Hand-over from the visit. The customer puts together inspection and mapping kits for power utilities. They buy in the aircraft, hang their own camera under it and sell the set. They want an electric quadcopter, 830 mm from motor to motor across the diagonal, 200 a year.

Flight: 3 kg of payload, and 8.8 kg ready to fly without it. Supply is 22.8 V. Unloaded it should hover on 1,140 W, for an hour on a full charge. With the payload they need 25 minutes and a fifth of the charge left.

What it must fit:
- Their battery packs: 206 × 64 × 91 mm, 2.6 kg, 25 Ah, XT90 plugs. Crews change them in the field with bare hands and the camera left on.
- Their camera: four M3 holes on a 45 mm square, 12 V at 2.5 A, up to 160 mm tall. Rotor vibration must not blur its pictures.
- Their transport case: 600 × 520 × 530 mm inside. Propellers may come off for it. Nothing else may be loose, and setting up the rest must need no tools.

Loads: 90 N upward at each motor, and 5 g on packs and payload. It must also survive a level touchdown at 1.5 m/s with the payload on. It works outdoors, in light rain too. On the ground, a person must be able to stop the motors by hand even if the flight controller misbehaves.

Cost: the frame, assembled, at or below €2,000, without motors, packs and electronics.

Our side: we are a small machining and sheet-metal shop with a nylon powder printer. We can't lay up carbon, and 200 a year won't pay for steel moulds.

# The design

**What an hour in the air asks for**

An hour at 1,140 W is 1,140 Wh, or 50 Ah at 22.8 V. That is two of the customer's packs, and 5.2 kg of the 8.8 kg is gone before there is a frame.

Hover power falls as the propeller grows. The 830 mm diagonal puts neighbouring rotors 587 mm apart. An 18 inch propeller would need about a ninth more induced power than a 20 inch one (508/457), and about 1,200 W in hover, which misses the hour. A 22 inch one leaves 28 mm between tips. I take 20 inch, which leaves 79 mm.

The frame comes out at about 2.98 kg, because I have aluminium and nylon to work with and no carbon laminate. With packs at 5.2, propulsion at 1.32 and avionics with harness at 0.4, the total is 9.9 kg. Each rotor then carries 24 N in hover, and 32 N with the payload (12.9 × 9.81 / 4).

The motor is a bought 5014 outrunner of 360 rpm/V, which gives 0.0265 N m/A. It is rated at 0.8 N m. Loaded hover takes about 0.75, or 94%. At 45 A it gives 1.2 N m and about 50 N, 1.6 times the loaded weight. At full throttle this propeller would draw about 66 A, so each speed controller is set to limit its motor's current to 45 A. A fixed cap on the throttle would take too much thrust away when the packs run low.

**Getting 830 mm into the case**

Arms that unplug would be loose parts, each with a 45 A connector to keep clean. Arms that fold keep their wiring. They fold down at radius 205, outside the shell's arm sockets, which end at 155. Folded, the motor mounts hang 114 mm above the ground.

Each joint is a fork and a tongue on a 5 mm pin below the leads, closed by a threaded sleeve. The sleeve screws onto the inner half and pulls the outer half home by a cone at 60° to its axis. At 4 N m by hand, with greased hard-anodised faces, it clamps with about 920 N. Thrust pivots the joint on its upper edge, so it stays shut to 920 N × 15.5 mm = 14 N m. Full thrust brings 50 N × 0.21 m, less 0.9 for the arm's weight, or 9.6 N m. Downward the lever is only 5 mm, which gives 4.6 N m. A joint folding upward would meet thrust with that weak side.

An O-ring keeps the sleeve from shaking loose. Undone, the sleeve stays captive on the arm. Two polyurethane washers, squeezed from 2 to 1.7 mm, brake the fold.

**A skeleton under a nylon shell**

A shell that carries the arms wants carbon. Nylon is more than twenty times softer than aluminium, so here the shell is only a cover, 2 mm thick, and the arms pass through it with clearance.

The load runs through carbon tubes into a milled spider at the crossing. At 90 N a 25 × 23 tube sees 90 N × 360 mm / 435 mm³ = 74 MPa at the spider's mouth. The spider stands on four 40 mm spacers on two 12 × 12 bars, which also join the leg sockets.

The cost aim settles the tubes. Inboard and outboard of the fold they are the same 161 mm piece, eight to an aircraft, bought cut and jig-drilled so that nothing is drilled at assembly.

**Packs below, door behind**

Two packs side by side are 128 mm wide and 91 high. The shell is only about 72 high at the hatch seat, and the arms cross in it, so the packs hang in a bay beneath. Loading from below would mean taking the camera off, so they slide out aft.

The bay's floor hangs from the roof on four posts and two folded, cross-braced channels. The channels are 142 mm apart; 6 mm of soft foam in each guides the packs and gives when they swell. The door hangs by keyholes on four studs, and a spring plunger under the floor keeps it from lifting. Pull the knob, lift 6 mm, and it comes off. It is aluminium, because only 4.3 mm of sheet stands outside each keyhole.

**Touching down at 1.5 m/s**

The energy is ½ × 12.9 × 1.5² = 14.5 J. I estimate 15.6 mm of spring in legs and skids, foam not counted, which makes 1,860 N, or 930 N a leg. Then:
- Leg, 22 × 20 carbon: 930 N × 112 mm / 331 mm³ = 315 MPa at the socket's mouth.
- Skid, 15 × 13 carbon: 465 N × 158 mm / 144 mm³ = 510 MPa beside the tee.
- Bars: 465 N × 167 mm / 192 mm³ = 404 MPa at the spider's screw holes. 6061 yields near 275, so these two are 7075.
- Payload plate: at about 15 g (1,860 / (12.9 × 9.81)) the 3 kg pull with 440 N, half of it on each catch. 220 N × 25.5 mm / 48 mm³ = 117 MPa beside the middle hole. Phenolic laminate breaks near that, so the plate is 6061.

**Keeping the rotors out of the picture**

The camera plate hangs on four silicone mounts of 6 N/mm. That gives 25 Hz with 1 kg and 14 Hz with 3 kg, against 63 Hz from the rotors in hover. Two pillars with wide washers catch the plate after 2.5 mm, of which 3 kg takes up 1.2. The flight controller stands on soft balls of its own.

**Making two hundred**

The body is rotation moulded in PA6, hollow and in one piece, from a simple two-part mould. Hatch, pod and pack stops are printed in PA12. Joints, motor mounts, spider and leg fittings are turned or milled from 6061. Roof, floor, payload plate, channels and door are laser cut. Deck and front panel are routed from phenolic laminate. Posts and bars are sawn from square stock.

**Leads, fuses and the stop**

Each pack feeds the distribution board through two XT90 joints and two 60 A fuses. Each arm has a 60 A fuse and a 12 AWG pair, which runs through spider and fold to a speed controller under the motor. Inside the fold the leads lie side by side in an oval, bushed passage. A loose coil in the arm tube gives the slack that folding takes.

The throttle signals pass a buffer that gets its 5 V through two switches in a row: a locking toggle, and an electronic switch on the distribution board. With either of them off, no signal reaches a speed controller.

The toggle is under the tail, where a hand comes between the rear propellers. So the electronic switch follows a receiver channel, wired and powered past the flight controller, and the pilot stops the motors with a guarded switch on the transmitter. It starts off, and without a signal it stays as it was, so a lost signal doesn't trip it in flight.

**Building and servicing it**

Roof, leg sockets and bars come first, then the bay, the legs and the shell. The spider goes down through the hatch opening. Arms are built on the bench and pushed in from outside; board, deck and pod follow. To take an arm out again, undo its plugs, lift off the board for a front arm or the deck for a rear one, and undo two screws at the spider. Three thumbscrews open the hatch.

**Check against the brief**

- Diagonal 830 mm: met.
- Mass 8.8 kg: missed, about 9.9 kg. This is the price of a frame without carbon laminate. At 8.8 the frame could weigh only 1.88 kg. Will the customer accept 9.9, or shall I find out whether bought-in carbon parts can save that 1.1 kg, and at what price?
- Supply 22.8 V: met.
- Hover on 1,140 W: to be tested, with little in hand. By estimate the propellers take 910 W (4 × 0.57 N m × 398 rad/s), the windings lose 125 (4 × 21.5² × 0.068 Ω) and all else takes 90, together about 1,125 W.
- One hour unloaded: to be tested. By estimate it is 61 minutes to empty packs (1,140 / 1,125 of an hour), or 49 with a fifth kept.
- Payload 3 kg: met on thrust, with 1.6 times the loaded weight. The motor's 94% load in this hover is to be tested.
- 25 minutes loaded: about 33 by estimate, to be tested.
- Pack change by hand, camera on: met.
- Camera face and 12 V: met, with a 3 A converter.
- Camera height 160 mm: met, with 192 under the plate and 186 under the catch screws.
- Sharp pictures: to be tested. The 20 inch propellers hover at about 63 Hz, where 18 inch ones would turn at 78, so they come nearer to the camera mounts' 25.
- Case: met on size, at 530 × 464 × 478 mm with the propellers off. Only they need a key, and their plates and screws come off with them. Those are four plates and eight screws loose, which the brief doesn't allow: will the customer count them with the propellers, or shall I make them captive?
- 90 N at a motor: to be tested. The split begins to open at about 71 N, above full thrust, and the sleeve then carries the rest. Its thread and cone must first be worked out for the 18 N m at 90 N, and the 4 N m that a hand gives a smooth 37 mm sleeve must be measured.
- 5 g in the bay: 400 N, or 100 N a post even without the channels. Bending of the windowed floor, and of front panel and door when the packs push lengthways, is to be tested.
- Touchdown at 1.5 m/s: missed for now. Without help from the foam the frame sees about 15 g, three times the bay's load. Floor, channels and their screws must be worked out for that, 1,200 N, and thickened where they fall short. The arms' own weight then loads the fold joints downward with 15 × 0.9 = 13.5 N m, and 4.6 opens them, so they must be worked out too, and strengthened where they fall short. Then the whole is to be tested. The bars see 404 MPa where 7075 yields near 500. For legs and skids I still need the tube maker's bending strength, and a thicker tube if it falls short.
- Light rain: to be tested. The hatch has a gasket and the motor pods drain, but the arm openings keep a 0.25 mm gap and the bay's sides are open. Seals for the gaps, and protection for pack plugs and speed controllers, have to be settled first.
- Hand stop: met only while the radio link holds, from a distance, with the guarded switch on the transmitter. If the radio signal is lost as well, only the toggle is left, and it isn't safe to use while the propellers turn: the hand reaches in between the rear ones, about 100 mm below their plane. A stop that can be reached from outside the propellers' circles isn't in the model yet and must be added. The speed controllers stay live, so the packs must be unplugged before anyone touches a propeller.
- Cost: not costed. The common tube, the simple body mould and the sheet parts serve it, but parts and assembly must be priced against the €2,000 before release.
- 200 a year: no piece needs a steel mould, but our machine and printer hours for it are still to be worked out.

One more limit: full thrust draws about 150 A, or 75 A through each pack plug, which is rated for 90. It is for short bursts.

The model that follows doesn't have a bay or fold joints worked out for touchdown yet, nor a hand stop within safe reach. Please don't release it before that is done and proven. Your answer on the mass must come first too.

design.py (build123d, millimetres) builds the pieces and their assembly, and ends with product, the parts list, where each made piece names the folder of its shop programs. Part 1 of 3:

FILE: design.py
"""830 mm quadcopter with an oval shell, four sleeve-locked folding arms, a battery bay and T skids. The nose points to -y."""

import math
from functools import cache

from build123d import *


# ---------------------------------------------------------------- layout
DIAGONAL = 830
ARM_Z = 370  # the plane of the four arms
ARM_ANGLES = (225, 315, 45, 135)  # front right, front left, rear left, rear right
ARM_NAMES = ("front right", "front left", "rear left", "rear right")
PROP_ANGLES = (-37, 41, -43, 31)
MOTOR_R = DIAGONAL / 2
M3_CLEAR, M4_CLEAR = 3.4, 4.5
M3_TAP, M4_TAP = 2.5, 3.3
LEAD_IN = 0.5
GLUE_GAP = 0.1
PIN_PRESS = 0.03  # holes for pressed pins are reamed this much under size
SLIT = 1.2
SAW_D = 40  # the slits run out on this diameter
CLINCH_HOLE, CLINCH_SHANK, CLINCH_BODY = 4.2, 0.9, (6.3, 1.5)  # M3 self-clinching nuts and standoffs
CLINCH_STUD = (3, 6)  # M3 self-clinching stud, flush with the sheet

# ---------------------------------------------------------------- body, about the crossing of the arms
SHELL = 2
WALL = 1.6
BODY_PLAN = [(0, -184), (26, -175), (50, -155), (73, -124), (93, -85), (106, -42), (111, 0), (109, 45), (101, 85), (86, 116), (62, 135), (32, 143), (0, 145)]
HATCH_PLAN = [(0, -138), (20, -133), (38, -120), (53, -99), (67, -72), (77, -43), (82, -13), (82, 15), (78, 37), (71, 55), (57, 67), (30, 73), (0, 75)]
BELLY, SEAT_H, SEAT_TILT = -32, 40.5, 4
# inset from the plan, share of the hatch's outline, height, tilt, and the angle at which the skin looks up
BODY_RINGS = [(9, 0, BELLY, 0, -70), (1, 0, -28, 0, -40), (-0.5, 0, -12, 0.3, 0), (-0.5, 0, 8, 1.6, 3), (2, 0, 26, 2.8, 30), (6, 0.15, 35, 3.4, 62), (3, 0.6, 38.5, 3.8, 78), (0, 1, SEAT_H, SEAT_TILT, 85)]
FLOOR_T = 1.8
FLOOR = BELLY + FLOOR_T
BLEND_R = 8
MOUTH_R, MOUTH_D = 155, 33  # arm sockets
FLARE_L, FLARE_D = 60, 41
SOCKET_BORE = 30.5  # the arms pass clear: the shell is a cover and carries none of their load
NECK_FOOT, NECK_TOP = (106, 20, 27, 15), (112, 81, 20, 13)  # y, height, half length, half width
NECK_BORE, NECK_AT = 10, [(0, NECK_TOP[0] + side * 13) for side in (-1, 1)]
SEAT_W, LUG_D, LUG_BLEND_R = 10, 18, 4.5  # hatch flange
PAD_H, RAIL_W = 3, 10  # two rails hold the belly off the screw heads on the bay's roof
FLOOR_HOLE = 30  # passes an XT90 plug
SWITCH_AT, SWITCH_HOLE = (0, 127), 6.2  # under the tail, between the pack plugs
SWITCH_CASE, SWITCH_BUSH, SWITCH_LEVER, SWITCH_TAGS = (13.2, 12.2, 9.7), (6, 9), (5, 14), 4.2
PORT_AT, PORT_HOLE = (16, -146), 12.2  # GX12 payload socket
# blind rivet nuts: hole, head diameter, head height, length behind the face, threaded length
RIVET_NUTS = {3: (5, 8, 0.8, 8.2, 3.7), 4: (6, 9, 1, 10, 4.5)}

# ---------------------------------------------------------------- hatch, about its seat
CROWN, CROWN_R, CROWN_Y, HATCH_EDGE_R = 13, 750, -25, 3.5
THUMB_AT = [(0, -127), (58, 50), (-58, 50)]
THUMB_SEAT, THUMB_PAD_D, THUMB_FOOT_D = 7.3, 10, 7.6
THUMB_HEAD_D, THUMB_HEAD_H, THUMB_NECK_D, THUMB_NECK_H = 12, 6, 8, 6
THUMB_L, THUMB_RELIEF = 18, (3, 2)
GASKET_T, GASKET_GAP, GASKET_EDGE, GASKET_W = 3, 2, 2.5, 4
# half span, point, notch, sweep of the front and rear edges, height in the middle and at the tips, pegs
CHEVRON_LARGE = (55, -56, -18, 1.12, 0.72, 3.7, 1.7, (20, -18))
CHEVRON_SMALL = (37, -110, -82, 1.3, 0.92, 3.7, 1.7, (14, -80))
CHEVRON_ROUND, CHEVRON_TIP = 4, 7
CHEVRON_RIM = 0.8  # an upright edge all round, the thinnest wall that nylon powder forms
PEG_D, PEG_HOLE = 3, 3.6  # ISO 273 coarse, for the scatter of two printed pieces; the glue fills the rest

# ---------------------------------------------------------------- antenna pod, about the middle of its rim
POD_Y = 122
POD_PLAN = [(0, -60), (13, -56), (24, -42), (32, -18), (38, 6), (41, 24), (37, 36), (22, 42), (0, 44)]
POD_RINGS = [(0.985, 0), (1, 4), (0.995, 9), (0.95, 15), (0.84, 20), (0.66, 23.5), (0.45, 25.5), (0.24, 26.6), (0.04, 27)]  # scale, height
POD_SCREWS, POD_SCREW_Z = (2, 4), 5.5  # at these points of the plan
POD_WALL, POD_FLOOR, POD_LIP_H, POD_PLAY, POD_PILOT = 2, 2.4, 9, 0.2, 1.7
GNSS_W, GNSS_HOLES, GNSS_Z = 40, 33, 8

# ---------------------------------------------------------------- fold joint, along x from the split between its halves
FOLD_R, FOLD_ANGLE = 205, 90
ROOT_D = 30
ROOT_FROM, ROOT_SEAT, ROOT_BORE, WEB = -63, -28, 23, 10
PILOT_D, PIN_D, PIN_L, PIN_DROP, KNUCKLE_R = 31, 5, 20, 8, 5
PIN_EYE = (5.4, 5.08)  # a slot along the arm: the tongue floats on the pin so that the split shuts, and its flanks keep the motor upright against the sleeve's drag
# Folded, the halves meet on two flat mitres behind the knuckles: 100 N on a motor presses them with 90 MPa. A flat keeps their tips clear of the sleeve
MITRE_TO, MITRE_FLAT = 7, 1
TONGUE_W, FORK_GAP, CHEEK_PLAY, SHOULDER_Z, RELIEF, RELIEF_R = 8, 11.4, 0.3, -5, 5.4, 2.6
HINGE_WASHER = (10, 5.3, 2)  # two of rubber, squeezed 15% in the fork: they brake the fold with 0.6 N m, against the 0.9 of the level arm's weight
PASSAGE, PASSAGE_Z, BREAK_THROUGH = (16, 11), 3.5, 0.5  # an oval, in which the leads lie side by side
BUSH_PLAY, BUSH_WALL, BUSH_SUNK, BUSH_FLANGE, BUSH_LIPS = 0.15, 1, 0.5, (19.6, 2), (0.6, 0.3)
THREAD_D, THREAD_PITCH, THREAD_FROM, THREAD_TO = 33, 1.5, -16, -9  # M33 x 1.5 on the root
COLLAR_D, COLLAR_L, SPIGOT_L, TONGUE_BORE = 27, 17, 28, 20
CONE_FROM, CONE_ANGLE = 9, 60  # the tongue's shoulder, which the sleeve pulls on
CONE_SLOPE = math.tan(math.radians(CONE_ANGLE))
CONE_TO = CONE_FROM + (PILOT_D - COLLAR_D) / 2 / CONE_SLOPE
ORING_BORE, ORING_CORD, GROOVE_X, GROOVE_W = 24, 2, 13, 2.5
DOWEL_D, TUBE_HOLE, DOWEL_L, DOWEL_AT = 3, 3.2, 4, 15
SLEEVE_D, SLEEVE_FROM, SLEEVE_TO = 37, -17, 18
SLEEVE_NOSE, SLEEVE_TAIL = (3, 1), (4, 3)  # length and fall of its two tapers
SLEEVE_PLAY, SLEEVE_RELIEF, SLEEVE_RELIEF_D, SLEEVE_TRAVEL = 0.3, (-8.5, -6), 33.4, 27
LIP_D, LIP_X, SEAT_D = 27.1, (12.3, 12.8), 27.4  # the sleeve's lip rides over the O-ring and catches behind it
RAMP_D, RAMP_ANGLE = 28.4, 18  # the lead-ins at both ends of the O-ring's seat, to ISO 3601-2: they begin 0.4 wider than the ring
TUBE_D, TUBE_BORE, TUBE_SPAN = 25, 23, 162  # stock carbon tube, the same from seat to seat inboard and outboard of the fold
END_PLAY = 0.5  # its holes place a tube, so its sawn ends stand clear of the seats
TUBE_L = TUBE_SPAN - 2 * END_PLAY
SLACK_R, SLACK_FROM, SLACK_PITCH, SLACK_TURNS = 8.5, 56, 44, 2  # the leads lie in a loose coil in the tube, which gives 50 for the 15 that folding takes
ARM_LEAD_D, SHEATH_D, SHEATH_L, LEAD_PITCH = 4.2, 4.8, 60, 3.4  # 12 AWG, each lead in its own braid through the fold
BEND_FROM = 8  # the leads bend from this far behind the split, on a radius of four diameters

# ---------------------------------------------------------------- motor mount, about the rotor's axis
MOUNT_W, MOUNT_H, MOUNT_BACK, MOUNT_NOSE, NOSE_R, MOUNT_CORNER = 40, 31, -30, 38, 32, 3
CLAMP_FROM, CLAMP_PLAY = -63, 0.05
LUG_W, LUG_R, LUG_DROP, LUG_BLEND = 12, 4, 20, 6.2
CROSS_SCREW_X, SLIT_END, SLIT_DROP = -38, -45, 31
SIGHT_X, SIGHT_D = -52, 2.5  # a hole in the top of the clamp
DECK_WALL, POCKET_X, POCKET_W, POCKET_BEVEL, POCKET_R = 3, (-27, 34), 36, 11, 4.2
MOUNT_PASSAGE, SHAFT_HOLE, COVER_T = 20, 11, 1.5
MOUNT_SLOTS = [(-17.5, 16, 9), (17.5, 16, 6), (26, 20, 3), (31.5, 14, 3)]  # x, length, width: phase leads, then vents
COVER_SCREWS, COVER_THREAD, COVER_DRILLED = [(x, y) for x in (-25, 29) for y in (-15, 15)], 6, 8
DRAIN_X, DRAIN = (-23, 28), (12, 3)  # slots in the cover, before and behind the speed controller: they let out the rain and air that the vents let in
TUBE_END = FOLD_R + COLLAR_L + TUBE_SPAN - MOTOR_R
TUBE_SCREW_AT = TUBE_SPAN - TUBE_END + CROSS_SCREW_X
ESC_SIZE, ESC_X, ESC_SCREWS, THERMAL_T = (42, 24, 10), 2, (-12, 16), 0.5
BULLET_D, BULLET_L = 5.5, 16  # a pair of bullet plugs in its sleeve

# ---------------------------------------------------------------- motor and propeller
MOTOR_D, MOTOR_H, MOTOR_PCD, MOTOR_FOOT_T = 57, 28, 25, 4  # standard foot: four M3 on 25
MOTOR_HOLES = [(x * MOTOR_PCD / 8 ** 0.5, y * MOTOR_PCD / 8 ** 0.5) for x in (-1, 1) for y in (-1, 1)]
STATOR_D, STATOR_Z, STATOR_H, STATOR_BORE, YOKE_D, SLOTS, TOOTH_W, END_TURNS = 50, 6.5, 14, 18, 30, 24, 2.4, 2  # insulated laminations 0.2 thick
AIR_GAP, MAGNETS, MAGNET_T, RING_T, BELL_Z = 0.4, 28, 1.7, 1.4, (5.5, 24)  # N38SH magnets in a steel flux ring, which is the bell's skirt
BELL_BORE = MOTOR_D - 2 * RING_T
SHAFT_D, STUD_D, BEARING_D, BEARING_W, RACE_D, BEARING_Z = 5, 4, 13, 4, 7.6, (3, 17)  # 695 bearings
SPOKES = 6
PROP_D, HUB_D, HUB_T, PROP_SCREWS = 508, 27, 6.5, 12  # standard hub: 4 mm pilot, two M3 12 apart
PLATE_D, PLATE_T, PLATE_BORE, SINK_D = 21, 3, 4.1, 6.8
# radius, leading edge, trailing edge, thickness, blade angle, rise
BLADE = [(9, 9, -9, 6, 0, 0), (20, 11.5, -10, 5.6, 7, 0), (36, 16.5, -15, 5, 16, 0), (53, 19.5, -20, 4.8, 21, 0.2), (73, 21, -23.5, 4.6, 20, 0.5),
         (98, 21, -24.5, 4.2, 16, 1), (124, 20.5, -23, 3.8, 12.5, 1.7), (153, 19, -20, 3.3, 10, 2.4), (182, 16.5, -16, 2.9, 8.5, 3.3), (209, 14.5, -13, 2.4, 7.5, 4.4),
         (230, 13, -10, 2, 7, 5.5), (243, 10.5, -8, 1.7, 6.5, 6.2), (250, 7, -6.5, 1.3, 6, 6.6), (PROP_D / 2, 0.5, -5, 0.9, 6, 6.9)]

# ---------------------------------------------------------------- battery bay
BAY_W, BAY_L, POST, POST_L, PANEL_T = 158, 238, 8, 116, 1.5
SHEET_T = 2  # roof
ROOF_Z = ARM_Z + BELLY - PAD_H - SHEET_T  # underside of the roof
TRAY_Z, PANEL_Z = ROOF_Z - POST_L - SHEET_T, ROOF_Z - POST_L / 2
WING_BLEND_R, WINDOW_R = 18, 6
# x, y, width and length of the windows on the left; they save weight and air the packs
ROOF_WINDOWS = [(0, -72, 42, 68), (53, -80, 26, 52), (0, 12, 42, 76), (0, 82, 34, 44)]
TRAY_WINDOWS = [(0, 0, 76, 36), (32, -69, 52, 62), (32, 63, 52, 50)]
POST_X, POST_CROSS = 74, 21
POST_TOP, POST_FOOT = (3, 10, 12), (4, 12, 14)  # thread, its depth and the depth drilled; the wing screws go into the feet
POST_AT = [(x * POST_X, y * (BAY_L - POST) / 2) for x in (-1, 1) for y in (-1, 1)]
PANEL_SCREWS = [(x * POST_X, y * (POST_L / 2 - POST_CROSS)) for x in (-1, 1) for y in (-1, 1)]
EDGE_SLOTS, EDGE_SLOT = [(x, y) for x in (-72, 72) for y in (-72, 72)], (36, 6)
PACK_SIZE, PACK_EDGE_R, PACK_PAD_T, PACK_PLAY, PACK_LEADS = (64, 206, 91), 4, 3, 0.4, 17
PACK_X = (PACK_SIZE[0] + PACK_PLAY) / 2
BOOT, BOOT_DROP = (9, 10, 10), 22  # where the leads leave a pack's rear end
PULL_LOOP, PULL_Z, WEBBING = (20, 12, 24), 42, 1.2  # a pack is drawn out by its loop
LINER_T, LINER_LIP = 1, 2  # thin foam keeps the packs off the tray's screw heads
CUSHION_T = 6  # soft foam in the channels leaves 130 for the packs, and gives to two that are 2 over size and swollen 3% (136)
# behind each leg a channel hangs the tray from the roof, braces it fore and aft, and guides a pack
SIDE_X, SIDE_L, SIDE_T, SIDE_FLANGE, SIDE_NOTCH, SIDE_WINDOW, SIDE_BRACE = 72.5, 100, 1.5, 14, (59, 27), (78, 64, -13), 9
SIDE_STUDS = [(x, y) for x in (-64.5, 64.5) for y in (-41, 41)]
# a stop at each end of the packs: the front one is screwed to the tray, the rear one to the door
STOP_SIZE, STOP_SCREWS, STOP_FEET, TAPPING_CLEAR = (138, 13, 24), [(-30, 12), (30, 12)], [(-60, 7), (60, 7)], 2.5
BUFFER = (128, 12, 4)  # foam strips: the packs press those on the stops in by 1, and only graze those under the spars
# the rear panel is the door: it hangs by keyholes on four studs, and is lifted to come off
DOOR_W, DOOR_LIFT, DOOR_GAP, KEYHOLE, STUD = 164, 6, 3, (7.4, 4.3), (4, 2, 7, 3, 5)  # stud: shoulder and its length, head and its height, thread length
# its latch is an index plunger, whose pin springs under the tray and keeps the door from lifting
LATCH_D, LATCH_THREAD, LATCH_PIN, LATCH_TRAVEL, LATCH_HEX, LATCH_KNOB, LATCH_NUT = 8, 15, 4, 4, (10, 5), (18, 17), (13, 4)
LATCH_PLAY, LATCH_HOLE, LATCH_LUG_R = 0.5, 8.2, 9
LATCH_Z, LATCH_NOTCH = TRAY_Z - LATCH_PLAY - LATCH_PIN / 2, (LATCH_NUT[0] + 2 * LATCH_PLAY, LATCH_THREAD - PANEL_T + LATCH_PLAY)
PLUG_NOTCH, PLUG_NOTCH_R = (116, 53), 8  # in the door, for the sockets and the packs' leads
GROMMETS, GROMMET_HOLE, GROMMET_BORE, GROMMET_D, GROMMET_F = [(-44, 80), (44, 80)], 35, 28, 42, 2.2
XT90, XT90_POLES, XT90_Y, XT90_EARS, XT90_EAR_T = (22, 22, 11), 10.9, 107, 30, 4  # the sockets stand out of the door, where a hand gets round their plugs
EARS = [(x + side * XT90_EARS / 2, XT90_Y) for x, _ in GROMMETS for side in (-1, 1)]
PAYLOAD_PLATE, PAYLOAD_HOLES = (118, 76, 2.5), 45
DAMPER_D, DAMPER_H, DAMPER_WAIST, DAMPER_END, DAMPER_THREAD = 15, 20, 9, 2, 4
DAMPER_AT = [(x, y) for x in (-50, 50) for y in (-28, 28)]
CATCH_AT, CATCH_D, CATCH_L, CATCH_HOLE, CATCH_WASHER = [(-48, 0), (48, 0)], 8, 25, 13, (16, 4.3, 1.2)  # they take the payload in a hard landing, or if its dampers tear
WAVE_T, HEAD_ROOM = 0.5, 11  # a wave washer pressed flat; the pad's holes round screw heads

# ---------------------------------------------------------------- landing gear
TRACK, SPLAY = 430, 22
SKID_D, SKID_BORE, SKID_L = 15, 13, 530  # stock carbon tube
FOAM_D, FOAM_BORE, FOAM_L, FOAM_Y = 34, 14, 155, 169
LEG_D, LEG_BORE, LEG_L = 22, 20, 303  # stock carbon tube
SKID_Z = FOAM_D / 2
LEG_TOP_X = TRACK / 2 - (ROOF_Z - SKID_Z) * math.tan(math.radians(SPLAY))
TEE_R, TEE_H, TEE_SPIGOT, TEE_SCREW_Z = 10, 25, 30, 40
TEE_BORE, TEE_BORE_Z, TEE_LUG, TEE_LUG_H, TEE_PINCH, TEE_BLEND, TEE_UNDER_R = 15, 12, -19, 10, -15, 8.2, 5.2
LEG_SEAT = (ROOF_Z - SKID_Z) / math.cos(math.radians(SPLAY)) - TEE_H - LEG_L
BARREL_D, BARREL_L, SHOULDER, RIB, RIB_PINCH, RIB_SLIT = 27, 42, 10, -22.5, (-18.5, 36), (-28, 32)
LEG_CROSS, CROSS_HOLE, CROSS_SEAT = 10, 4.3, (9, 0.8)  # an M4 bolt through both walls, this far from the leg's top, clocks the skid and keeps the leg in
FLANGE_X, FLANGE_W, FLANGE_T, FLANGE_R = (-27, 17), 54, 5, 5
PEDESTAL_X, PEDESTAL_W = (-20, 30), 30
SPAR, SPAR_L, SPAR_Y = 12, 184, 22  # two bars under the flanges tie the leg sockets together and carry the spider
SPAR_TOP = ROOF_Z - FLANGE_T
LEG_BOLTS = [(x, y) for x in (-20, -2) for y in (-SPAR_Y, SPAR_Y)]
LEG_HOLES = [(side * (LEG_TOP_X + x), y) for side in (-1, 1) for x, y in LEG_BOLTS]

# ---------------------------------------------------------------- spider, which ties the four arms together; they lie along its x and y
SPIDER_END, SPIDER_W, SPIDER_Z, SPIDER_BEVEL, SPIDER_R = 55, 28, (-14, 15), 7, 6.2
SPIDER_LUGS, SPIDER_BORE, SPIDER_WELL, WELL_BEVEL, SPIDER_SLIT = (11, 48), 22, 24, 1, (36, 31)
SPIDER_SEAT = FOLD_R + ROOT_SEAT - TUBE_SPAN
SPIDER_SCREW_R = SPIDER_SEAT + TUBE_END - CROSS_SCREW_X
SPIDER_FEET = [(x, y) for x in (-48, 48) for y in (-SPAR_Y, SPAR_Y)]  # in the aircraft's plan
SPIDER_PINCH = [(y, x) for x, y in SPIDER_FEET]
SPACER_D, SPACER_L, SPACER_SEAT_D, SPACER_HOLE = 8, 40, 8.2, 9

# ---------------------------------------------------------------- avionics, above the arms and under the hatch
STANDOFF_X, STANDOFF_L, STANDOFF_STUD = 30, 50, 6
BOARD_FEET, DECK_FEET = ([(x, y) for x in (-STANDOFF_X, STANDOFF_X) for y in rows] for rows in ((-102, -70), (0, 56)))
STANDOFFS, DECK_Z = BOARD_FEET + DECK_FEET, ARM_Z + FLOOR + STANDOFF_L
BOARD_SIZE, BOARD_Y, BOARD_BEVEL, BOARD_T, BOARD_HOLE_D = (126, 70), -74, 14, 2, 3.2
BOARD_HOLES, MOUTH_Y = [(x, y - BOARD_Y) for x, y in BOARD_FEET], BOARD_SIZE[1] / 2 + 5  # all six sockets look aft over the board's edge
XT60, XT60_POLES, OUTLET_X, OUTLET_PINS, OUTLET_HOLE = (17, 16, 8), 7.2, (-9.5, 9.5, 28.5, -28.5), 15.4, 2.7
SIGNAL_X, THROTTLE_X, STOP_X, SIGNAL_Y = 0, -18, -41, -30  # along the front edge: sockets for flight controller, throttle leads and arming switch
FEED_L, FEED_X, FEED_PINS, FEED_HOLE = 27, (-51, 51), 24.6, 3.8  # XT90 sockets on the board
XT60_MINUS, XT90_MINUS = -1, 1  # the side of a socket's own y on which its minus pole lies: the female XT60PW and the male XT90PW are mirror images
DECK_SIZE, DECK_Y, DECK_T = (92, 66), 28, 1.5
FC_SIZE, FC_Y, FC_SOCKET_Z, FC_END_SOCKETS, FC_SIDE_SOCKETS = (54, 39, 17), 36, 6, (-18, -6, 6, 18), (-9, 9)
ISOLATORS, ISOLATOR, ISOLATOR_NECK, ISOLATOR_HEAD = [(x, y) for x in (-40, 40) for y in (-11, 11)], (10, 7), 6, (9, 1.5)
FC_Z = DECK_Z + 2 * DECK_T + ISOLATOR[1]
RADIO_X, RECEIVER_SIZE, LINK_SIZE = 70, (20, 38, 11), (22, 36, 13)
COAX_AT, COAX_D, COAX_GROMMET = [(-88, 50), (88, 50)], 1.8, (9, 6, 4, 1.5)  # grommet: rim, hole, bore, flange
# One aerial stands off each leg below the bay, and points down and aft: control on the right, telemetry on the left
AERIAL_Z, AERIAL_TURN, AERIAL_R, AERIAL_TILT, SMA_D, SMA_HOLE, SMA_L = 190, 135, 24, 30, 6.35, 6.5, 8
SADDLE_Z, SADDLE_W, AERIAL_TAB, DUCT_FROM, DUCT_R, DUCT_W, DUCT_MOUTH = (-12, 80), 15, (13, 2.5), 24, 14, 5, 1.4

# thread, head diameter, head height, key
HEADS = {"ISO4762 M3": (3, 5.5, 3, 2.5), "ISO4762 M4": (4, 7, 4, 3), "ISO7380 M3": (3, 5.7, 1.65, 2), "ISO7380 M4": (4, 7.6, 2.2, 2.5),
         "ISO10642 M3": (3, 6.72, 1.86, 2), "TAPPING 2.2": (2.2, 4.2, 1.8, 1.3)}

UP = (Align.CENTER, Align.CENTER, Align.MIN)
DOWN = (Align.CENTER, Align.CENTER, Align.MAX)
FLIP = Rot(180, 0, 0)
SEAT = Pos(0, 0, SEAT_H) * Rot(SEAT_TILT, 0, 0)
BARREL = Plane(Rot(0, -SPLAY, 0))  # z runs up the leg
AERIAL_SEAT = Pos(AERIAL_R, 0, 0) * Rot(0, 180 - AERIAL_TILT, 0)  # on its mount; z runs along the whip


# ================================================================ outlines
def loop(half, inset=0.0):
    """The points of a symmetric outline from its left half, at +x, moved inward by inset."""
    points = [Vector(*p) for p in half[-1:]] + [Vector(-x, y) for x, y in half[-2:0:-1]] + [Vector(*p) for p in half[:-1]]
    ways = [(points[(k + 1) % len(points)] - points[k - 1]).normalized() for k in range(len(points))]
    return [p + Vector(-w.Y, w.X) * inset for p, w in zip(points, ways)]


def ring(half, inset=0.0):
    points = loop(half, inset)
    return Wire([Edge.make_spline(points, periodic=True, parameters=list(range(len(points) + 1)))])


def plan(half, inset=0.0, z=0.0):
    return Pos(0, 0, z) * Face(ring(half, inset))


def plate(width, length, radius, x=0.0):
    with BuildSketch() as outline:
        with Locations((x, 0)):
            RectangleRounded(width, length, radius)
    return outline.sketch


def turned(points, axis=Axis.Z):
    """A solid of revolution from (radius, place along the axis)."""
    with BuildPart() as solid:
        with BuildSketch(Plane.XZ):
            Polygon(*(p if axis == Axis.Z else p[::-1] for p in points), align=None)
        revolve(axis=axis)
    return solid.part


def bores(plane, places, d, depth, mode=Mode.SUBTRACT):
    """Round holes or bosses that start on a plane and run along its normal."""
    for x, y in places:
        add(Solid.make_cylinder(d / 2, abs(depth), Plane(plane.from_local_coords((x, y, min(depth, 0))), plane.x_dir, plane.z_dir)), mode=mode)


def level(z):
    return Plane.XY.offset(z)


def across(x):
    return Plane.YZ.offset(x)


# ================================================================ body and covers
def between(p, q, share):
    return tuple(a + (b - a) * share for a, b in zip(p, q))


def softened(rows, steps=5):
    """The rows with a parabola laid into each of their corners, so that a loft through them doesn't ripple."""
    ends = [rows[0], *[between(p, q, 0.5) for p, q in zip(rows[1:-2], rows[2:-1])], rows[-1]]
    return [between(between(a, corner, k / steps), between(corner, b, k / steps), k / steps) for a, corner, b in zip(ends, rows[1:-1], ends[1:]) for k in range(steps)] + rows[-1:]


@cache
def body_loft(wall=0.0):
    rows = [(inset + wall * math.cos(math.radians(slope)), share, height - wall * math.sin(math.radians(slope)), tilt) for inset, share, height, tilt, slope in BODY_RINGS]
    if wall:
        rows[0], rows[-1] = (rows[0][0] + 0.5, 0, FLOOR, 0), (0, 1, SEAT_H - wall, SEAT_TILT)
    wires = []
    for inset, share, height, tilt in softened(rows):
        half = [between(p, q, share) for p, q in zip(BODY_PLAN, HATCH_PLAN)]
        wires.append(Pos(0, 0, height) * Rot(tilt, 0, 0) * ring(half, inset))
    return Solid.make_loft(wires)


def body_skin(wall=0.0):
    """The moulding's outside, or its inside at a wall's depth: oval, neck and four arm sockets, blended."""
    oval = body_loft(wall)
    neck = Solid.make_loft([Pos(0, y, z - wall) * Rot(0, 0, 90) * Wire([Edge.make_ellipse(a - wall, b - wall)]) for y, z, a, b in (NECK_FOOT, NECK_TOP)])
    neck = neck.fillet(2 - wall / 4, neck.edges().group_by(Axis.Z)[-1])
    flares = [Rot(0, 0, a) * Solid.make_cone(FLARE_D / 2 - wall, MOUTH_D / 2 - wall, FLARE_L, across(MOUTH_R - FLARE_L - wall)) for a in ARM_ANGLES]
    with BuildPart() as skin:
        add([oval, neck, *flares])
        fillet(new_edges(oval, neck, *flares, combined=skin.part), BLEND_R + wall)
    return skin.part


def hatch_opening():
    with BuildSketch() as opening:
        add(plan(HATCH_PLAN, SEAT_W))
        with Locations(*THUMB_AT):
            Circle(LUG_D / 2, mode=Mode.SUBTRACT)
        fillet(opening.vertices().filter_by(lambda v: any(abs(math.dist((v.X, v.Y), p) - LUG_D / 2) < 0.01 for p in THUMB_AT) and abs(v.X) > 1), LUG_BLEND_R)
    return opening.sketch


def floor_holes():
    """Places and diameters."""
    return [(STANDOFFS, M3_CLEAR), (SPIDER_FEET, SPACER_HOLE), (GROMMETS, FLOOR_HOLE), (COAX_AT, COAX_GROMMET[1]), ([SWITCH_AT], SWITCH_HOLE), ([PORT_AT], PORT_HOLE)]


def make_body():
    outside, inside, opening = body_skin(), body_skin(SHELL), hatch_opening()
    with BuildPart() as body:
        add(outside)
        add(inside, mode=Mode.SUBTRACT)
        # hatch opening, with a lug for each thumbscrew
        extrude(opening, SEAT_H + CROWN, mode=Mode.SUBTRACT)
        bores(Plane(SEAT).offset(1), THUMB_AT, RIVET_NUTS[4][0], -SHELL - 2)
        # arm sockets
        for angle in ARM_ANGLES:
            bores(Plane(Rot(0, 0, angle) * across(MOUTH_R).location), [(0, 0)], SOCKET_BORE, -MOUTH_D)
        # floor and top of the neck
        for places, d in floor_holes():
            bores(level(BELLY), places, d, SHELL)
        bores(level(NECK_TOP[1]), [(0, NECK_TOP[0])], NECK_BORE, -SHELL)
        bores(level(NECK_TOP[1]), NECK_AT, RIVET_NUTS[3][0], -SHELL)
    return body.part


def make_belly_rail():
    """It drops over four standoffs on the bay's roof, and the shell's floor is screwed down on it."""
    holes = [(0, y) for x, y in STANDOFFS if x > 0]
    with BuildPart() as rail:
        with BuildSketch():
            SlotArc(Edge.make_line(holes[0], holes[-1]), RAIL_W)
        extrude(amount=PAD_H)
        bores(level(0), holes, M4_CLEAR, PAD_H)
    return rail.part


def crown(drop=0.0):
    """The ball on which the top of the hatch lies."""
    return Pos(0, CROWN_Y, CROWN - CROWN_R) * Rot(90, 0, 0) * Rot(0, 0, -90) * Solid.make_sphere(CROWN_R - drop, angle1=-90, angle2=90)


def crown_height(x, y):
    return CROWN - CROWN_R + math.sqrt(CROWN_R ** 2 - x ** 2 - (y - CROWN_Y) ** 2)


def pegs(chevron):
    x, y = chevron[-1]
    return [(x, y), (-x, y)]


def make_hatch():
    with BuildPart() as hollow:
        extrude(plan(HATCH_PLAN, SEAT_W), 2 * CROWN)
        add(crown(WALL), mode=Mode.INTERSECT)
    with BuildPart() as hatch:
        extrude(plan(HATCH_PLAN, 0.5), 2 * CROWN)
        add(crown(), mode=Mode.INTERSECT)
        fillet(hatch.faces().filter_by(GeomType.SPHERE).edges(), HATCH_EDGE_R)
        add(hollow.part, mode=Mode.SUBTRACT)
        extrude(plan(HATCH_PLAN, GASKET_EDGE - 0.5), GASKET_GAP, mode=Mode.SUBTRACT)  # room for the gasket
        bores(level(THUMB_SEAT), THUMB_AT, THUMB_FOOT_D, RIVET_NUTS[4][2] - THUMB_SEAT, Mode.ADD)
        bores(level(GASKET_GAP + 1), THUMB_AT, THUMB_PAD_D, THUMB_SEAT - GASKET_GAP - 1, Mode.ADD)
        bores(level(THUMB_SEAT), THUMB_AT, THUMB_PAD_D - 1, CROWN)
        bores(level(0), THUMB_AT, M4_CLEAR, CROWN)
        bores(level(0), pegs(CHEVRON_LARGE) + pegs(CHEVRON_SMALL), PEG_HOLE, 2 * CROWN)
    return hatch.part


def chevron(sizes):
    span, point, notch, front, rear, middle, tip, _ = sizes
    sections = []
    for k in range(25):
        x = span * math.sin(math.radians(7 * (k - 12))) * (0.5 + 0.5 * abs(k - 12) / 12)
        reach = math.hypot(x, CHEVRON_ROUND) - CHEVRON_ROUND / 2
        y0, y1 = point + front * reach, notch + rear * reach
        full = math.sqrt(1 - max(1 - (span - abs(x)) / CHEVRON_TIP, 0) ** 2)
        y, half, high = (y0 + y1) / 2, (y1 - y0) / 2 * full, (middle + (tip - middle) * abs(x) / span - CHEVRON_RIM) * full
        with BuildSketch() as section:  # a dome on its rim, which runs on into the hatch's crown
            Ellipse(half, high)
            Rectangle(2 * half, high + 2 * CHEVRON_RIM, align=(Align.CENTER, Align.MAX))
        sections.append(Plane((x, y, crown_height(x, y) + CHEVRON_RIM), (0, CROWN_R, CROWN_Y - y), (1, 0, 0)) * section.wire())
    with BuildPart() as relief:
        add(Solid.make_loft(sections))
        add(crown(), mode=Mode.SUBTRACT)
        for x, y in pegs(sizes):
            bores(level(crown_height(x, y) + 1), [(x, y)], PEG_D, -WALL - 1, Mode.ADD)
    return relief.part


def make_large_chevron():
    return chevron(CHEVRON_LARGE)


def make_small_chevron():
    return chevron(CHEVRON_SMALL)


def make_hatch_gasket():
    with BuildPart() as gasket:
        extrude(plan(HATCH_PLAN, GASKET_EDGE), GASKET_T)
        extrude(plan(HATCH_PLAN, GASKET_EDGE + GASKET_W), GASKET_T, mode=Mode.SUBTRACT)
    return gasket.part


def thumbscrew_profile():
    """From the tip to the head's top, with the thread's relief left out."""
    top, head, neck = THUMB_NECK_H + THUMB_HEAD_H, THUMB_HEAD_D / 2, THUMB_NECK_D / 2
    return [(2 - LEAD_IN, -THUMB_L), (2, LEAD_IN - THUMB_L), (2, 0), (neck, 0), (neck, THUMB_NECK_H), (head - LEAD_IN, THUMB_NECK_H), (head, THUMB_NECK_H + LEAD_IN), (head, top - LEAD_IN), (head - LEAD_IN, top)]


def make_thumbscrew():
    profile, (waist, relief) = thumbscrew_profile(), THUMB_RELIEF
    with BuildPart() as thumbscrew:
        add(turned([(0, -THUMB_L), *profile, (0, profile[-1][1])]))
        add(Pos(0, 0, -relief) * tube(THUMB_NECK_D, waist, relief), mode=Mode.SUBTRACT)
    return thumbscrew.part


def pod_screw_planes():
    """Where the four side screws bear on the cover; z points outward."""
    planes = []
    for k in POD_SCREWS:
        (x0, y0), (x, y), (x1, y1) = POD_PLAN[k - 1:k + 2]
        for side in (1, -1):
            planes.append(Plane((side * x, y, POD_SCREW_Z), (0, 0, 1), (side * (y1 - y0), x0 - x1, 0)).offset(-0.4))
    return planes


def pod_loft(rings):
    return Solid.make_loft([Pos(0, 0, z) * ring([(x * s, y * s) for x, y in POD_PLAN]) for s, z in rings])


def make_pod_cover():
    with BuildPart() as cover:
        add(pod_loft(POD_RINGS))
        add(pod_loft([(s * 0.92, POD_LIP_H - 1 + (z - POD_LIP_H) * 0.95) for s, z in POD_RINGS[2:]]), mode=Mode.SUBTRACT)
        extrude(plan(POD_PLAN, POD_WALL), POD_LIP_H, mode=Mode.SUBTRACT)
        for plane in pod_screw_planes():
            bores(plane, [(0, 0)], 4.6, 2)
            bores(plane, [(0, 0)], 2.5, -4)
    return cover.part


def make_pod_base():
    screws, (_, head, high, *_) = [(x, y - POD_Y) for x, y in NECK_AT], RIVET_NUTS[3]
    posts = [(x * GNSS_HOLES / 2, y * GNSS_HOLES / 2) for x in (-1, 1) for y in (-1, 1)]
    with BuildPart() as base:
        extrude(plan(POD_PLAN, POD_WALL + POD_PLAY), POD_LIP_H)
        extrude(plan(POD_PLAN, 2 * POD_WALL, POD_FLOOR), POD_LIP_H, mode=Mode.SUBTRACT)
        for plane in pod_screw_planes():
            with Locations(plane.offset(-POD_WALL - 0.5).location * Pos(-1, 0, 0)):
                Box(7, 7, 5, align=DOWN)
            bores(plane, [(0, 0)], POD_PILOT, -9)
        bores(level(0), posts, 5.5, GNSS_Z, Mode.ADD)
        bores(level(GNSS_Z), posts, POD_PILOT, 1.5 - GNSS_Z)
        bores(level(0), [(0, NECK_TOP[0] - POD_Y)], NECK_BORE, POD_FLOOR)
        bores(level(0), screws, head + 0.5, high)
        bores(level(0), screws, M3_CLEAR, POD_FLOOR)
    return base.part


# ================================================================ folding arm
def knuckle(way):
    """Seen along the pin: the rounded bar that stands out of the split along way, and the mitre behind it."""
    under, tip, flat = -PIN_DROP - KNUCKLE_R, -PIN_DROP - MITRE_TO, MITRE_TO + MITRE_FLAT
    outline = [(0, PILOT_D), (0, under), (-KNUCKLE_R, under), (-MITRE_TO, tip), (-flat, tip), (-flat, -PILOT_D), (ROOT_FROM, -PILOT_D), (ROOT_FROM, PILOT_D)]
    with BuildPart() as bar:
        with BuildSketch(Plane.XZ):
            Polygon(*[(way * x, z) for x, z in outline[::-way]], align=None)
            with Locations((0, -PIN_DROP)):
                Circle(KNUCKLE_R)
        extrude(amount=PILOT_D, both=True)
    return bar.part


def side_reliefs(width, top, reach=PILOT_D):
    """Seen along the arm: the two pockets beside a knuckle of this width."""
    with BuildSketch() as reliefs:
        with Locations(*[(side * (width / 2 + reach) / 2, top - PILOT_D / 2) for side in (-1, 1)]):
            RectangleRounded(reach - width / 2, PILOT_D, RELIEF_R)
    return reliefs.sketch


def passage(inset=0.0):
    """Seen along the arm: the leads' way through a half of the joint."""
    with BuildSketch() as oval:
        with Locations((0, PASSAGE_Z)):
            SlotOverall(PASSAGE[0] - 2 * inset, PASSAGE[1] - 2 * inset)
    return oval.sketch


def make_fold_bush():
    """It is bonded in from the tube's side, and its flange behind the web keeps it out of the split."""
    (flange, thick), (inner, outer) = BUSH_FLANGE, BUSH_LIPS
    with BuildPart() as bush:
        Cylinder(flange / 2, thick, align=DOWN)
        extrude(passage(BUSH_PLAY), WEB - BUSH_SUNK)
        fillet(bush.edges().group_by(Axis.Z)[-1], outer)
        extrude(passage(BUSH_PLAY + BUSH_WALL), WEB, both=True, mode=Mode.SUBTRACT)
        fillet([edge for k in (0, -1) for edge in bush.faces().sort_by(Axis.Z)[k].inner_wires()[0].edges()], inner)
    return bush.part


def root_profile():
    barrel, crest, pilot = ROOT_D / 2, THREAD_D / 2, PILOT_D / 2
    return [(barrel - LEAD_IN, ROOT_FROM), (barrel, ROOT_FROM + LEAD_IN), (barrel, THREAD_FROM - crest + barrel), (crest, THREAD_FROM), (crest, THREAD_TO), (pilot, THREAD_TO + crest - pilot), (pilot, KNUCKLE_R)]


def root_socket():
    seat = (TUBE_D + GLUE_GAP) / 2
    return [(seat + LEAD_IN, ROOT_FROM), (seat, ROOT_FROM + LEAD_IN), (seat, ROOT_SEAT), (ROOT_BORE / 2, ROOT_SEAT)]


def make_hinge_root():
    with BuildPart() as root:
        add(turned([*root_profile(), (0, KNUCKLE_R), (0, -WEB), (ROOT_BORE / 2, -WEB), *root_socket()[::-1]], Axis.X))
        add(knuckle(1), mode=Mode.INTERSECT)
        extrude(across(0) * passage(), -WEB, mode=Mode.SUBTRACT)
        with BuildSketch(across(-RELIEF)):  # the fork
            with Locations((0, PASSAGE_Z)):
                Rectangle(FORK_GAP, PILOT_D, align=(Align.CENTER, Align.MAX))
            add(side_reliefs(PIN_L, SHOULDER_Z))
        extrude(amount=RELIEF + KNUCKLE_R, mode=Mode.SUBTRACT)
        extrude(across(0) * side_reliefs(PIN_L, PILOT_D / 2), KNUCKLE_R, mode=Mode.SUBTRACT)
        bores(Plane.XZ.offset(-PILOT_D), [(0, -PIN_DROP)], PIN_D - PIN_PRESS, 2 * PILOT_D)
        bores(level(0), [(ROOT_SEAT - DOWEL_AT, 0)], DOWEL_D - PIN_PRESS, -ROOT_D)
    return root.part


def tongue_profile():
    pilot, collar, spigot, end = PILOT_D / 2, COLLAR_D / 2, (TUBE_BORE - GLUE_GAP) / 2, COLLAR_L + SPIGOT_L
    return [(pilot, -KNUCKLE_R), (pilot, CONE_FROM), (collar, CONE_TO), (collar, COLLAR_L - LEAD_IN), (collar - LEAD_IN, COLLAR_L), (spigot, COLLAR_L), (spigot, end - LEAD_IN), (spigot - LEAD_IN, end)]


def pin_eye():
    with BuildSketch(Plane.XZ) as eye:
        with Locations((0, -PIN_DROP)):
            SlotOverall(*PIN_EYE)
    return eye.sketch


def make_hinge_tongue():
    end = COLLAR_L + SPIGOT_L
    with BuildPart() as tongue:
        add(turned([(0, -KNUCKLE_R), *tongue_profile(), (TONGUE_BORE / 2 + LEAD_IN, end), (TONGUE_BORE / 2, end - LEAD_IN), (TONGUE_BORE / 2, WEB), (0, WEB)], Axis.X))
        with BuildSketch(across(GROOVE_X)):
            Circle(PILOT_D)
            Circle(ORING_BORE / 2, mode=Mode.SUBTRACT)
        extrude(amount=GROOVE_W, mode=Mode.SUBTRACT)
        add(knuckle(-1), mode=Mode.INTERSECT)
        extrude(across(0) * passage(), WEB, mode=Mode.SUBTRACT)
        with BuildSketch(across(RELIEF)):  # room for the fork's cheeks, and for the pin to go in
            add(side_reliefs(TONGUE_W, PASSAGE_Z, PIN_L / 2 + CHEEK_PLAY))
            add(side_reliefs(TONGUE_W, SHOULDER_Z))
        extrude(amount=-RELIEF - KNUCKLE_R, mode=Mode.SUBTRACT)
        extrude(across(0) * side_reliefs(TONGUE_W, PILOT_D / 2), -KNUCKLE_R, mode=Mode.SUBTRACT)
        extrude(pin_eye(), PILOT_D, both=True, mode=Mode.SUBTRACT)
        bores(level(0), [(COLLAR_L + DOWEL_AT, 0)], DOWEL_D - PIN_PRESS, -TUBE_D)
    return tongue.part


def sleeve_profile():
    r = SLEEVE_D / 2
    return [(r - SLEEVE_NOSE[1], SLEEVE_FROM), (r, SLEEVE_FROM + SLEEVE_NOSE[0]), (r, SLEEVE_TO - SLEEVE_TAIL[0]), (r - SLEEVE_TAIL[1], SLEEVE_TO)]


def sleeve_bore():
    """From the thread's relief to the tail: a clear bore over both pilots, the cone, the lead-in, the lip, the O-ring's seat, and a like lead-in at the tail."""
    on_cone = lambda d: (d / 2, CONE_FROM + (PILOT_D - d) / 2 / CONE_SLOPE)
    ramp = lambda d: (RAMP_D - d) / 2 / math.tan(math.radians(RAMP_ANGLE))
    bore, mouth, (far, seat) = PILOT_D + SLEEVE_PLAY, on_cone(RAMP_D), LIP_X
    return [(bore / 2, SLEEVE_RELIEF[1]), on_cone(bore), mouth, (LIP_D / 2, mouth[1] + ramp(LIP_D)), (LIP_D / 2, far),
            (SEAT_D / 2, seat), (SEAT_D / 2, SLEEVE_TO - ramp(SEAT_D)), (RAMP_D / 2, SLEEVE_TO)]


def make_lock_sleeve():
    # A union nut: it screws onto the root and draws the tongue's cone after it. Thread and cone are hard anodised and greased (friction 0.1), so 4 N m by hand,
    # of which the O-ring takes 0.5, clamp the split with 920 N. That keeps it shut to 14 N m upward and 4.6 downward; full thrust brings 9.6 and the arm's weight 0.9.
    crest, relief, (near, far) = THREAD_D / 2, SLEEVE_RELIEF_D / 2, SLEEVE_RELIEF
    return turned([*sleeve_profile()[::-1], (crest, SLEEVE_FROM), (crest, near), (relief, near), (relief, far), *sleeve_bore()], Axis.X)


def tube(d, bore, length):
    with BuildPart() as piece:
        Cylinder(d / 2, length, align=UP)
        Cylinder(bore / 2, length, align=UP, mode=Mode.SUBTRACT)
    return piece.part


def spider_plan(lugs):
    with BuildSketch() as outline:
        with PolarLocations(0, 2, angular_range=180):
            Rectangle(2 * SPIDER_END, SPIDER_W)
        if lugs:
            with PolarLocations(SPIDER_END - SPIDER_LUGS[0] / 2, 4):
                RectangleRounded(*SPIDER_LUGS, 2)
        fillet(outline.vertices().filter_by(lambda v: abs(min(abs(v.X), abs(v.Y)) - SPIDER_W / 2) < 0.01 and max(abs(v.X), abs(v.Y)) < SPIDER_END - 1), SPIDER_R)
    return outline.sketch


def on_spider(places):
    """Places in the aircraft's plan, in the spider's own frame."""
    return [tuple((Rot(0, 0, -ARM_ANGLES[2]) * Pos(x, y)).position)[:2] for x, y in places]


def saw_runs():
    """Where the saw's centre ends and begins for each clamp's slit."""
    (inner, aside), outer = SPIDER_SLIT, SPIDER_END + SAW_D / 2 + 2
    return [[(s * u, s * aside)[::order] for u in (inner, outer)] for s in (1, -1) for order in (1, -1)]


def make_arm_spider():
    (bottom, top), bore, lug, cross, lugs = SPIDER_Z, (TUBE_D + CLAMP_PLAY) / 2, LUG_W / 2, spider_plan(False), spider_plan(True)
    seat = turned([(0, 0), (SPIDER_BORE / 2, 0), (SPIDER_BORE / 2, SPIDER_SEAT), (bore, SPIDER_SEAT), (bore, SPIDER_END - LEAD_IN), (bore + LEAD_IN, SPIDER_END), (0, SPIDER_END)], Axis.X)
    well = turned([(0, bottom), (SPIDER_WELL / 2, bottom), (SPIDER_WELL / 2, top - WELL_BEVEL), (SPIDER_WELL / 2 + WELL_BEVEL, top), (0, top)])
    with BuildPart() as spider:
        extrude(level(bottom) * cross, top - bottom)
        chamfer(spider.edges().filter_by(Plane.XY).filter_by(lambda e: max(abs(e.center().X), abs(e.center().Y)) < SPIDER_END - 1), SPIDER_BEVEL)
        extrude(lugs, lug, both=True)
        # a seat for each root tube, and the well through which the leads rise
        with PolarLocations(0, 4):
            add(seat, mode=Mode.SUBTRACT)
        add(well, mode=Mode.SUBTRACT)
        # a screw clocks each tube, and a second draws its slit shut
        bores(level(0), [point(Rot(0, 0, 90 * k), SPIDER_SCREW_R)[:2] for k in range(4)], 3, top)
        with BuildSketch():
            for ends in saw_runs():
                SlotArc(Edge.make_line(*ends), SAW_D)
        extrude(amount=SLIT / 2, both=True, mode=Mode.SUBTRACT)
        bores(level(0), on_spider(SPIDER_PINCH), M4_CLEAR, lug)
        bores(level(0), on_spider(SPIDER_PINCH), 4, -lug)
        # the other four lugs stand on spacers
        bores(level(-lug), on_spider(SPIDER_FEET), M4_CLEAR, LUG_W)
        bores(level(SPAR_TOP + SPACER_L - ARM_Z), on_spider(SPIDER_FEET), SPACER_SEAT_D, -lug)
    return spider.part

def mount_outline():
    with BuildSketch() as outline:
        with Locations((MOUNT_NOSE - NOSE_R, 0)):
            Circle(NOSE_R)
            Rectangle(2 * NOSE_R, 2 * NOSE_R, align=(Align.MAX, Align.CENTER))
        with Locations((MOUNT_BACK, 0)):
            Rectangle(4 * NOSE_R, MOUNT_W, align=(Align.MIN, Align.CENTER), mode=Mode.INTERSECT)
        fillet(outline.vertices(), MOUNT_CORNER)
    return outline.sketch


def mount_pocket():
    with BuildSketch() as pocket:
        with Locations((sum(POCKET_X) / 2, 0)):
            Rectangle(POCKET_X[1] - POCKET_X[0], POCKET_W)
        chamfer(pocket.vertices(), POCKET_BEVEL)
        fillet(pocket.vertices(), POCKET_R)
    return pocket.sketch


def lugged(d, reach, blend):
    """A round section with a pinch lug toward -x."""
    with BuildSketch() as section:
        Circle(d / 2)
        Rectangle(abs(reach), LUG_W, align=(Align.MAX, Align.CENTER))
        fillet(section.vertices().filter_by(lambda v: abs(abs(v.Y) - LUG_W / 2) < 0.01 and v.X > 0.01 - abs(reach)), blend)
    return section.sketch


def clamp_section():
    return Rot(0, 0, 90) * lugged(MOUNT_H, LUG_DROP + LUG_R, LUG_BLEND)


def make_motor_mount():
    top, lug_x, outline, pocket, section = MOUNT_H / 2, CLAMP_FROM + LUG_R, mount_outline(), mount_pocket(), clamp_section()
    bore = (TUBE_D + CLAMP_PLAY) / 2
    with BuildPart() as mount:
        extrude(across(CLAMP_FROM) * section, MOUNT_BACK - CLAMP_FROM)
        with BuildSketch(Plane.XZ):
            with Locations((CLAMP_FROM, -top)):
                Rectangle(2 * MOUNT_W, 2 * MOUNT_H, align=Align.MIN)
            with Locations((lug_x, 0)):
                SlotCenterToCenter(2 * LUG_DROP, 2 * LUG_R, rotation=90)
        extrude(amount=MOUNT_W, both=True, mode=Mode.INTERSECT)
        extrude(outline, top, both=True)
        extrude(level(-top) * pocket, MOUNT_H - DECK_WALL, mode=Mode.SUBTRACT)
        add(turned([(0, CLAMP_FROM), (bore + LEAD_IN, CLAMP_FROM), (bore, CLAMP_FROM + LEAD_IN), (bore, TUBE_END), (MOUNT_PASSAGE / 2, TUBE_END),
                    (MOUNT_PASSAGE / 2, POCKET_X[0] + POCKET_R), (0, POCKET_X[0] + POCKET_R)], Axis.X), mode=Mode.SUBTRACT)
        with BuildSketch(level(top)):
            for x, length, width in MOUNT_SLOTS:
                with Locations((x, 0)):
                    SlotOverall(length, width, rotation=90)
        extrude(amount=-DECK_WALL, mode=Mode.SUBTRACT)
        bores(level(top), MOTOR_HOLES, M3_CLEAR, -DECK_WALL)
        bores(level(top), [(0, 0)], SHAFT_HOLE, -DECK_WALL)
        bores(level(0), [(CROSS_SCREW_X, 0)], 3, MOUNT_H)
        bores(level(0), [(SIGHT_X, 0)], SIGHT_D, MOUNT_H)
        bores(level(-top), COVER_SCREWS, 3, COVER_THREAD)
        bores(level(-top), COVER_SCREWS, M3_TAP, COVER_DRILLED)
        # the slit and the screw that draws it shut
        with BuildSketch(Plane.XZ):
            with Locations((SLIT_END - SAW_D / 2, -SLIT_DROP)):
                SlotCenterToCenter(SAW_D, SAW_D)
        extrude(amount=SLIT / 2, both=True, mode=Mode.SUBTRACT)
        bores(Plane.XZ, [(lug_x, -LUG_DROP)], M3_CLEAR, -LUG_W)
        bores(Plane.XZ, [(lug_x, -LUG_DROP)], 3, LUG_W)
    return mount.part


def make_mount_cover():
    with BuildPart() as cover:
        extrude(mount_outline(), COVER_T)
        bores(level(0), COVER_SCREWS + [(x, 0) for x in ESC_SCREWS], M3_CLEAR, COVER_T)
        with BuildSketch():
            with Locations(*[(x, 0) for x in DRAIN_X]):
                SlotOverall(*DRAIN, rotation=90)
        extrude(amount=COVER_T, mode=Mode.SUBTRACT)
    return cover.part


def make_propeller_plate():
    with BuildPart() as washer:
        Cylinder(PLATE_D / 2, PLATE_T, align=UP)
        chamfer(washer.edges().sort_by(Axis.Z)[-1], LEAD_IN)
        bores(level(0), [(0, 0)], PLATE_BORE, PLATE_T)
        with Locations((-PROP_SCREWS / 2, 0, PLATE_T), (PROP_SCREWS / 2, 0, PLATE_T)):
            CounterSinkHole(M3_CLEAR / 2, SINK_D / 2, counter_sink_angle=90)
    return washer.part


# ================================================================ battery bay
def windows(rows):
    with BuildSketch() as openings:
        for x, y, width, length in rows:
            with Locations(*{(x, y), (-x, y)}):
                RectangleRounded(width, length, WINDOW_R)
    return openings.sketch


def make_bay_roof():
    with BuildPart() as roof:
        with BuildSketch() as outline:
            RectangleRounded(BAY_W, BAY_L, 2)
            RectangleRounded(2 * (LEG_TOP_X + FLANGE_X[1]), FLANGE_W + 10, FLANGE_R)  # wings for the legs
            fillet(outline.vertices().filter_by(lambda v: abs(abs(v.X) - BAY_W / 2) < 0.01 and abs(v.Y) < FLANGE_W), WING_BLEND_R)
            add(windows(ROOF_WINDOWS), mode=Mode.SUBTRACT)
        extrude(amount=SHEET_T)
        for places, d in ((LEG_HOLES, M4_CLEAR), (POST_AT + SIDE_STUDS, M3_CLEAR), (STANDOFFS + EARS, CLINCH_HOLE), (SPIDER_FEET, SPACER_HOLE), (GROMMETS, GROMMET_HOLE)):
            bores(level(0), places, d, SHEET_T)
    return roof.part


def stop_feet():
    """Where the front stop is screwed to the tray."""
    return [(x, y - BAY_L / 2) for x, y in STOP_FEET]


def make_bay_tray():
    with BuildPart() as tray:
        with BuildSketch():
            RectangleRounded(BAY_W, BAY_L, 2)
            with Locations(*EDGE_SLOTS):
                SlotOverall(*EDGE_SLOT, rotation=90, mode=Mode.SUBTRACT)
            add(windows(TRAY_WINDOWS), mode=Mode.SUBTRACT)
            with Locations((0, BAY_L / 2)):  # the latch's body and nut rise through this notch
                RectangleRounded(LATCH_NOTCH[0], 2 * LATCH_NOTCH[1], 2, mode=Mode.SUBTRACT)
        extrude(amount=SHEET_T)
        for places, d in ((POST_AT + DAMPER_AT + CATCH_AT, M4_CLEAR), (SIDE_STUDS, M3_CLEAR), (stop_feet(), TAPPING_CLEAR)):
            bores(level(0), places, d, SHEET_T)
    return tray.part


def side_openings():
    """In a side plate's web: the notch for the leg socket's flange and the spars, and four windows round a cross brace."""
    width, height, y = SIDE_WINDOW
    with BuildSketch() as openings:
        with Locations((0, y)):
            Rectangle(width, height)
            for side in (-1, 1):
                Rectangle(2 * width, SIDE_BRACE, side * math.degrees(math.atan2(height, width)), mode=Mode.SUBTRACT)
        with Locations((0, POST_L / 2)):
            Rectangle(SIDE_NOTCH[0], 2 * SIDE_NOTCH[1])
        fillet(openings.vertices(), 2 * SIDE_T)
    return openings.sketch


def make_side_plate():
    """The web lies on z = 0, with x fore and aft and y upright; its flanges reach in over and under the pack."""
    flange, (stud_x, stud_y), openings = SIDE_FLANGE, SIDE_STUDS[-1], side_openings()
    with BuildPart() as side:
        with BuildSketch(Plane.YZ):
            with Locations((0, flange)):
                RectangleRounded(POST_L, 2 * flange, 2 * SIDE_T)
                RectangleRounded(POST_L - 2 * SIDE_T, 2 * (flange - SIDE_T), SIDE_T, mode=Mode.SUBTRACT)
                Rectangle(POST_L, flange, align=(Align.CENTER, Align.MIN), mode=Mode.SUBTRACT)
        extrude(amount=SIDE_L / 2, both=True)
        extrude(openings, flange, mode=Mode.SUBTRACT)
        bores(Plane.XZ.offset(-POST_L / 2), [(x, SIDE_X - stud_x) for x in (-stud_y, stud_y)], CLINCH_STUD[0], POST_L)
    return side.part


def make_side_liner():
    """It reaches from the channel's lower bend up to the notch."""
    openings = side_openings()
    with BuildPart() as liner:
        with BuildSketch():
            with Locations((0, 2 * SIDE_T - POST_L / 2)):
                RectangleRounded(SIDE_L + 2 * LINER_LIP, POST_L - SIDE_NOTCH[1] - 2 * SIDE_T, 1, align=(Align.CENTER, Align.MIN))
            for window in openings.faces().sort_by(Axis.Y)[:-1]:
                add(Face(window.outer_wire().offset_2d(-LINER_LIP)), mode=Mode.SUBTRACT)
        extrude(amount=CUSHION_T)
    return liner.part


def panel_blank(width, top):
    with BuildSketch() as blank:
        with Locations((0, TRAY_Z - PANEL_Z)):
            RectangleRounded(width, top - TRAY_Z, 3, align=(Align.CENTER, Align.MIN))
    return blank.sketch


def make_front_panel():
    with BuildPart() as panel:
        extrude(panel_blank(BAY_W, ROOF_Z + SHEET_T), PANEL_T)
        bores(level(0), PANEL_SCREWS, M3_CLEAR, PANEL_T)
    return panel.part


def stop_screws():
    """Where the door is screwed to the rear stop."""
    return [(x, z - POST_L / 2) for x, z in STOP_SCREWS]


def make_rear_panel():
    blank, latch = panel_blank(DOOR_W, ROOF_Z - DOOR_GAP), (0, LATCH_Z - PANEL_Z)
    with BuildPart() as door:
        with BuildSketch():
            add(blank)
            with Locations(latch):
                Circle(LATCH_LUG_R)
            with Locations((0, POST_L / 2)):
                RectangleRounded(PLUG_NOTCH[0], 2 * PLUG_NOTCH[1], PLUG_NOTCH_R, mode=Mode.SUBTRACT)
            for x, y in PANEL_SCREWS:
                SlotArc(Edge.make_line((x, y - DOOR_LIFT), (x, y)), KEYHOLE[1], mode=Mode.SUBTRACT)
                with Locations((x, y - DOOR_LIFT)):
                    Circle(KEYHOLE[0] / 2, mode=Mode.SUBTRACT)
        extrude(amount=PANEL_T)
        bores(level(0), stop_screws(), TAPPING_CLEAR, PANEL_T)
        bores(level(0), [latch], LATCH_HOLE, PANEL_T)
    return door.part


def make_pack_stop():
    """It stands on the tray with its open back against a panel."""
    (width, depth, height), back, boss, pilot = STOP_SIZE, (Align.CENTER, Align.MIN, Align.MIN), 5.5, 7
    with BuildPart() as stop:
        Box(width, depth, height, align=back)
        with Locations((0, 0, WALL)):
            Box(width - 2 * WALL, depth - WALL, height - 2 * WALL, align=back, mode=Mode.SUBTRACT)
        Box(LATCH_NOTCH[0], LATCH_NUT[1] + 1, WALL, align=back, mode=Mode.SUBTRACT)  # room for the latch's nut
        with Locations(*[(x, 0, 0) for x, _ in STOP_SCREWS + STOP_FEET]):
            Box(WALL, depth, height, align=back)
        bores(Plane.XZ, STOP_SCREWS, boss, -depth, Mode.ADD)
        bores(Plane.XZ, STOP_SCREWS, POD_PILOT, -pilot)
        bores(level(0), STOP_FEET, boss, pilot + WALL, Mode.ADD)
        bores(level(0), STOP_FEET, POD_PILOT, pilot)
    return stop.part


def make_pack_buffer():
    with BuildPart() as strip:
        extrude(plate(*BUFFER[:2], 1), BUFFER[2])
    return strip.part


def make_bay_post():
    with BuildPart() as post:
        Box(POST, POST, POST_L, align=UP)
        for z, way, core, (thread, tapped_to, drilled_to) in ((0, 1, M4_TAP, POST_FOOT), (POST_L, -1, M3_TAP, POST_TOP)):
            bores(level(z), [(0, 0)], thread, way * tapped_to)
            bores(level(z), [(0, 0)], core, way * drilled_to)
        bores(Plane.XZ.offset(-POST), [(0, POST_CROSS), (0, POST_L - POST_CROSS)], 3, 2 * POST)
    return post.part


def pad_outline():
    with BuildSketch() as outline:
        RectangleRounded(2 * PACK_X + PACK_SIZE[0], PACK_SIZE[1] + 2, 4)
        add(windows(TRAY_WINDOWS), mode=Mode.SUBTRACT)
    return outline.sketch
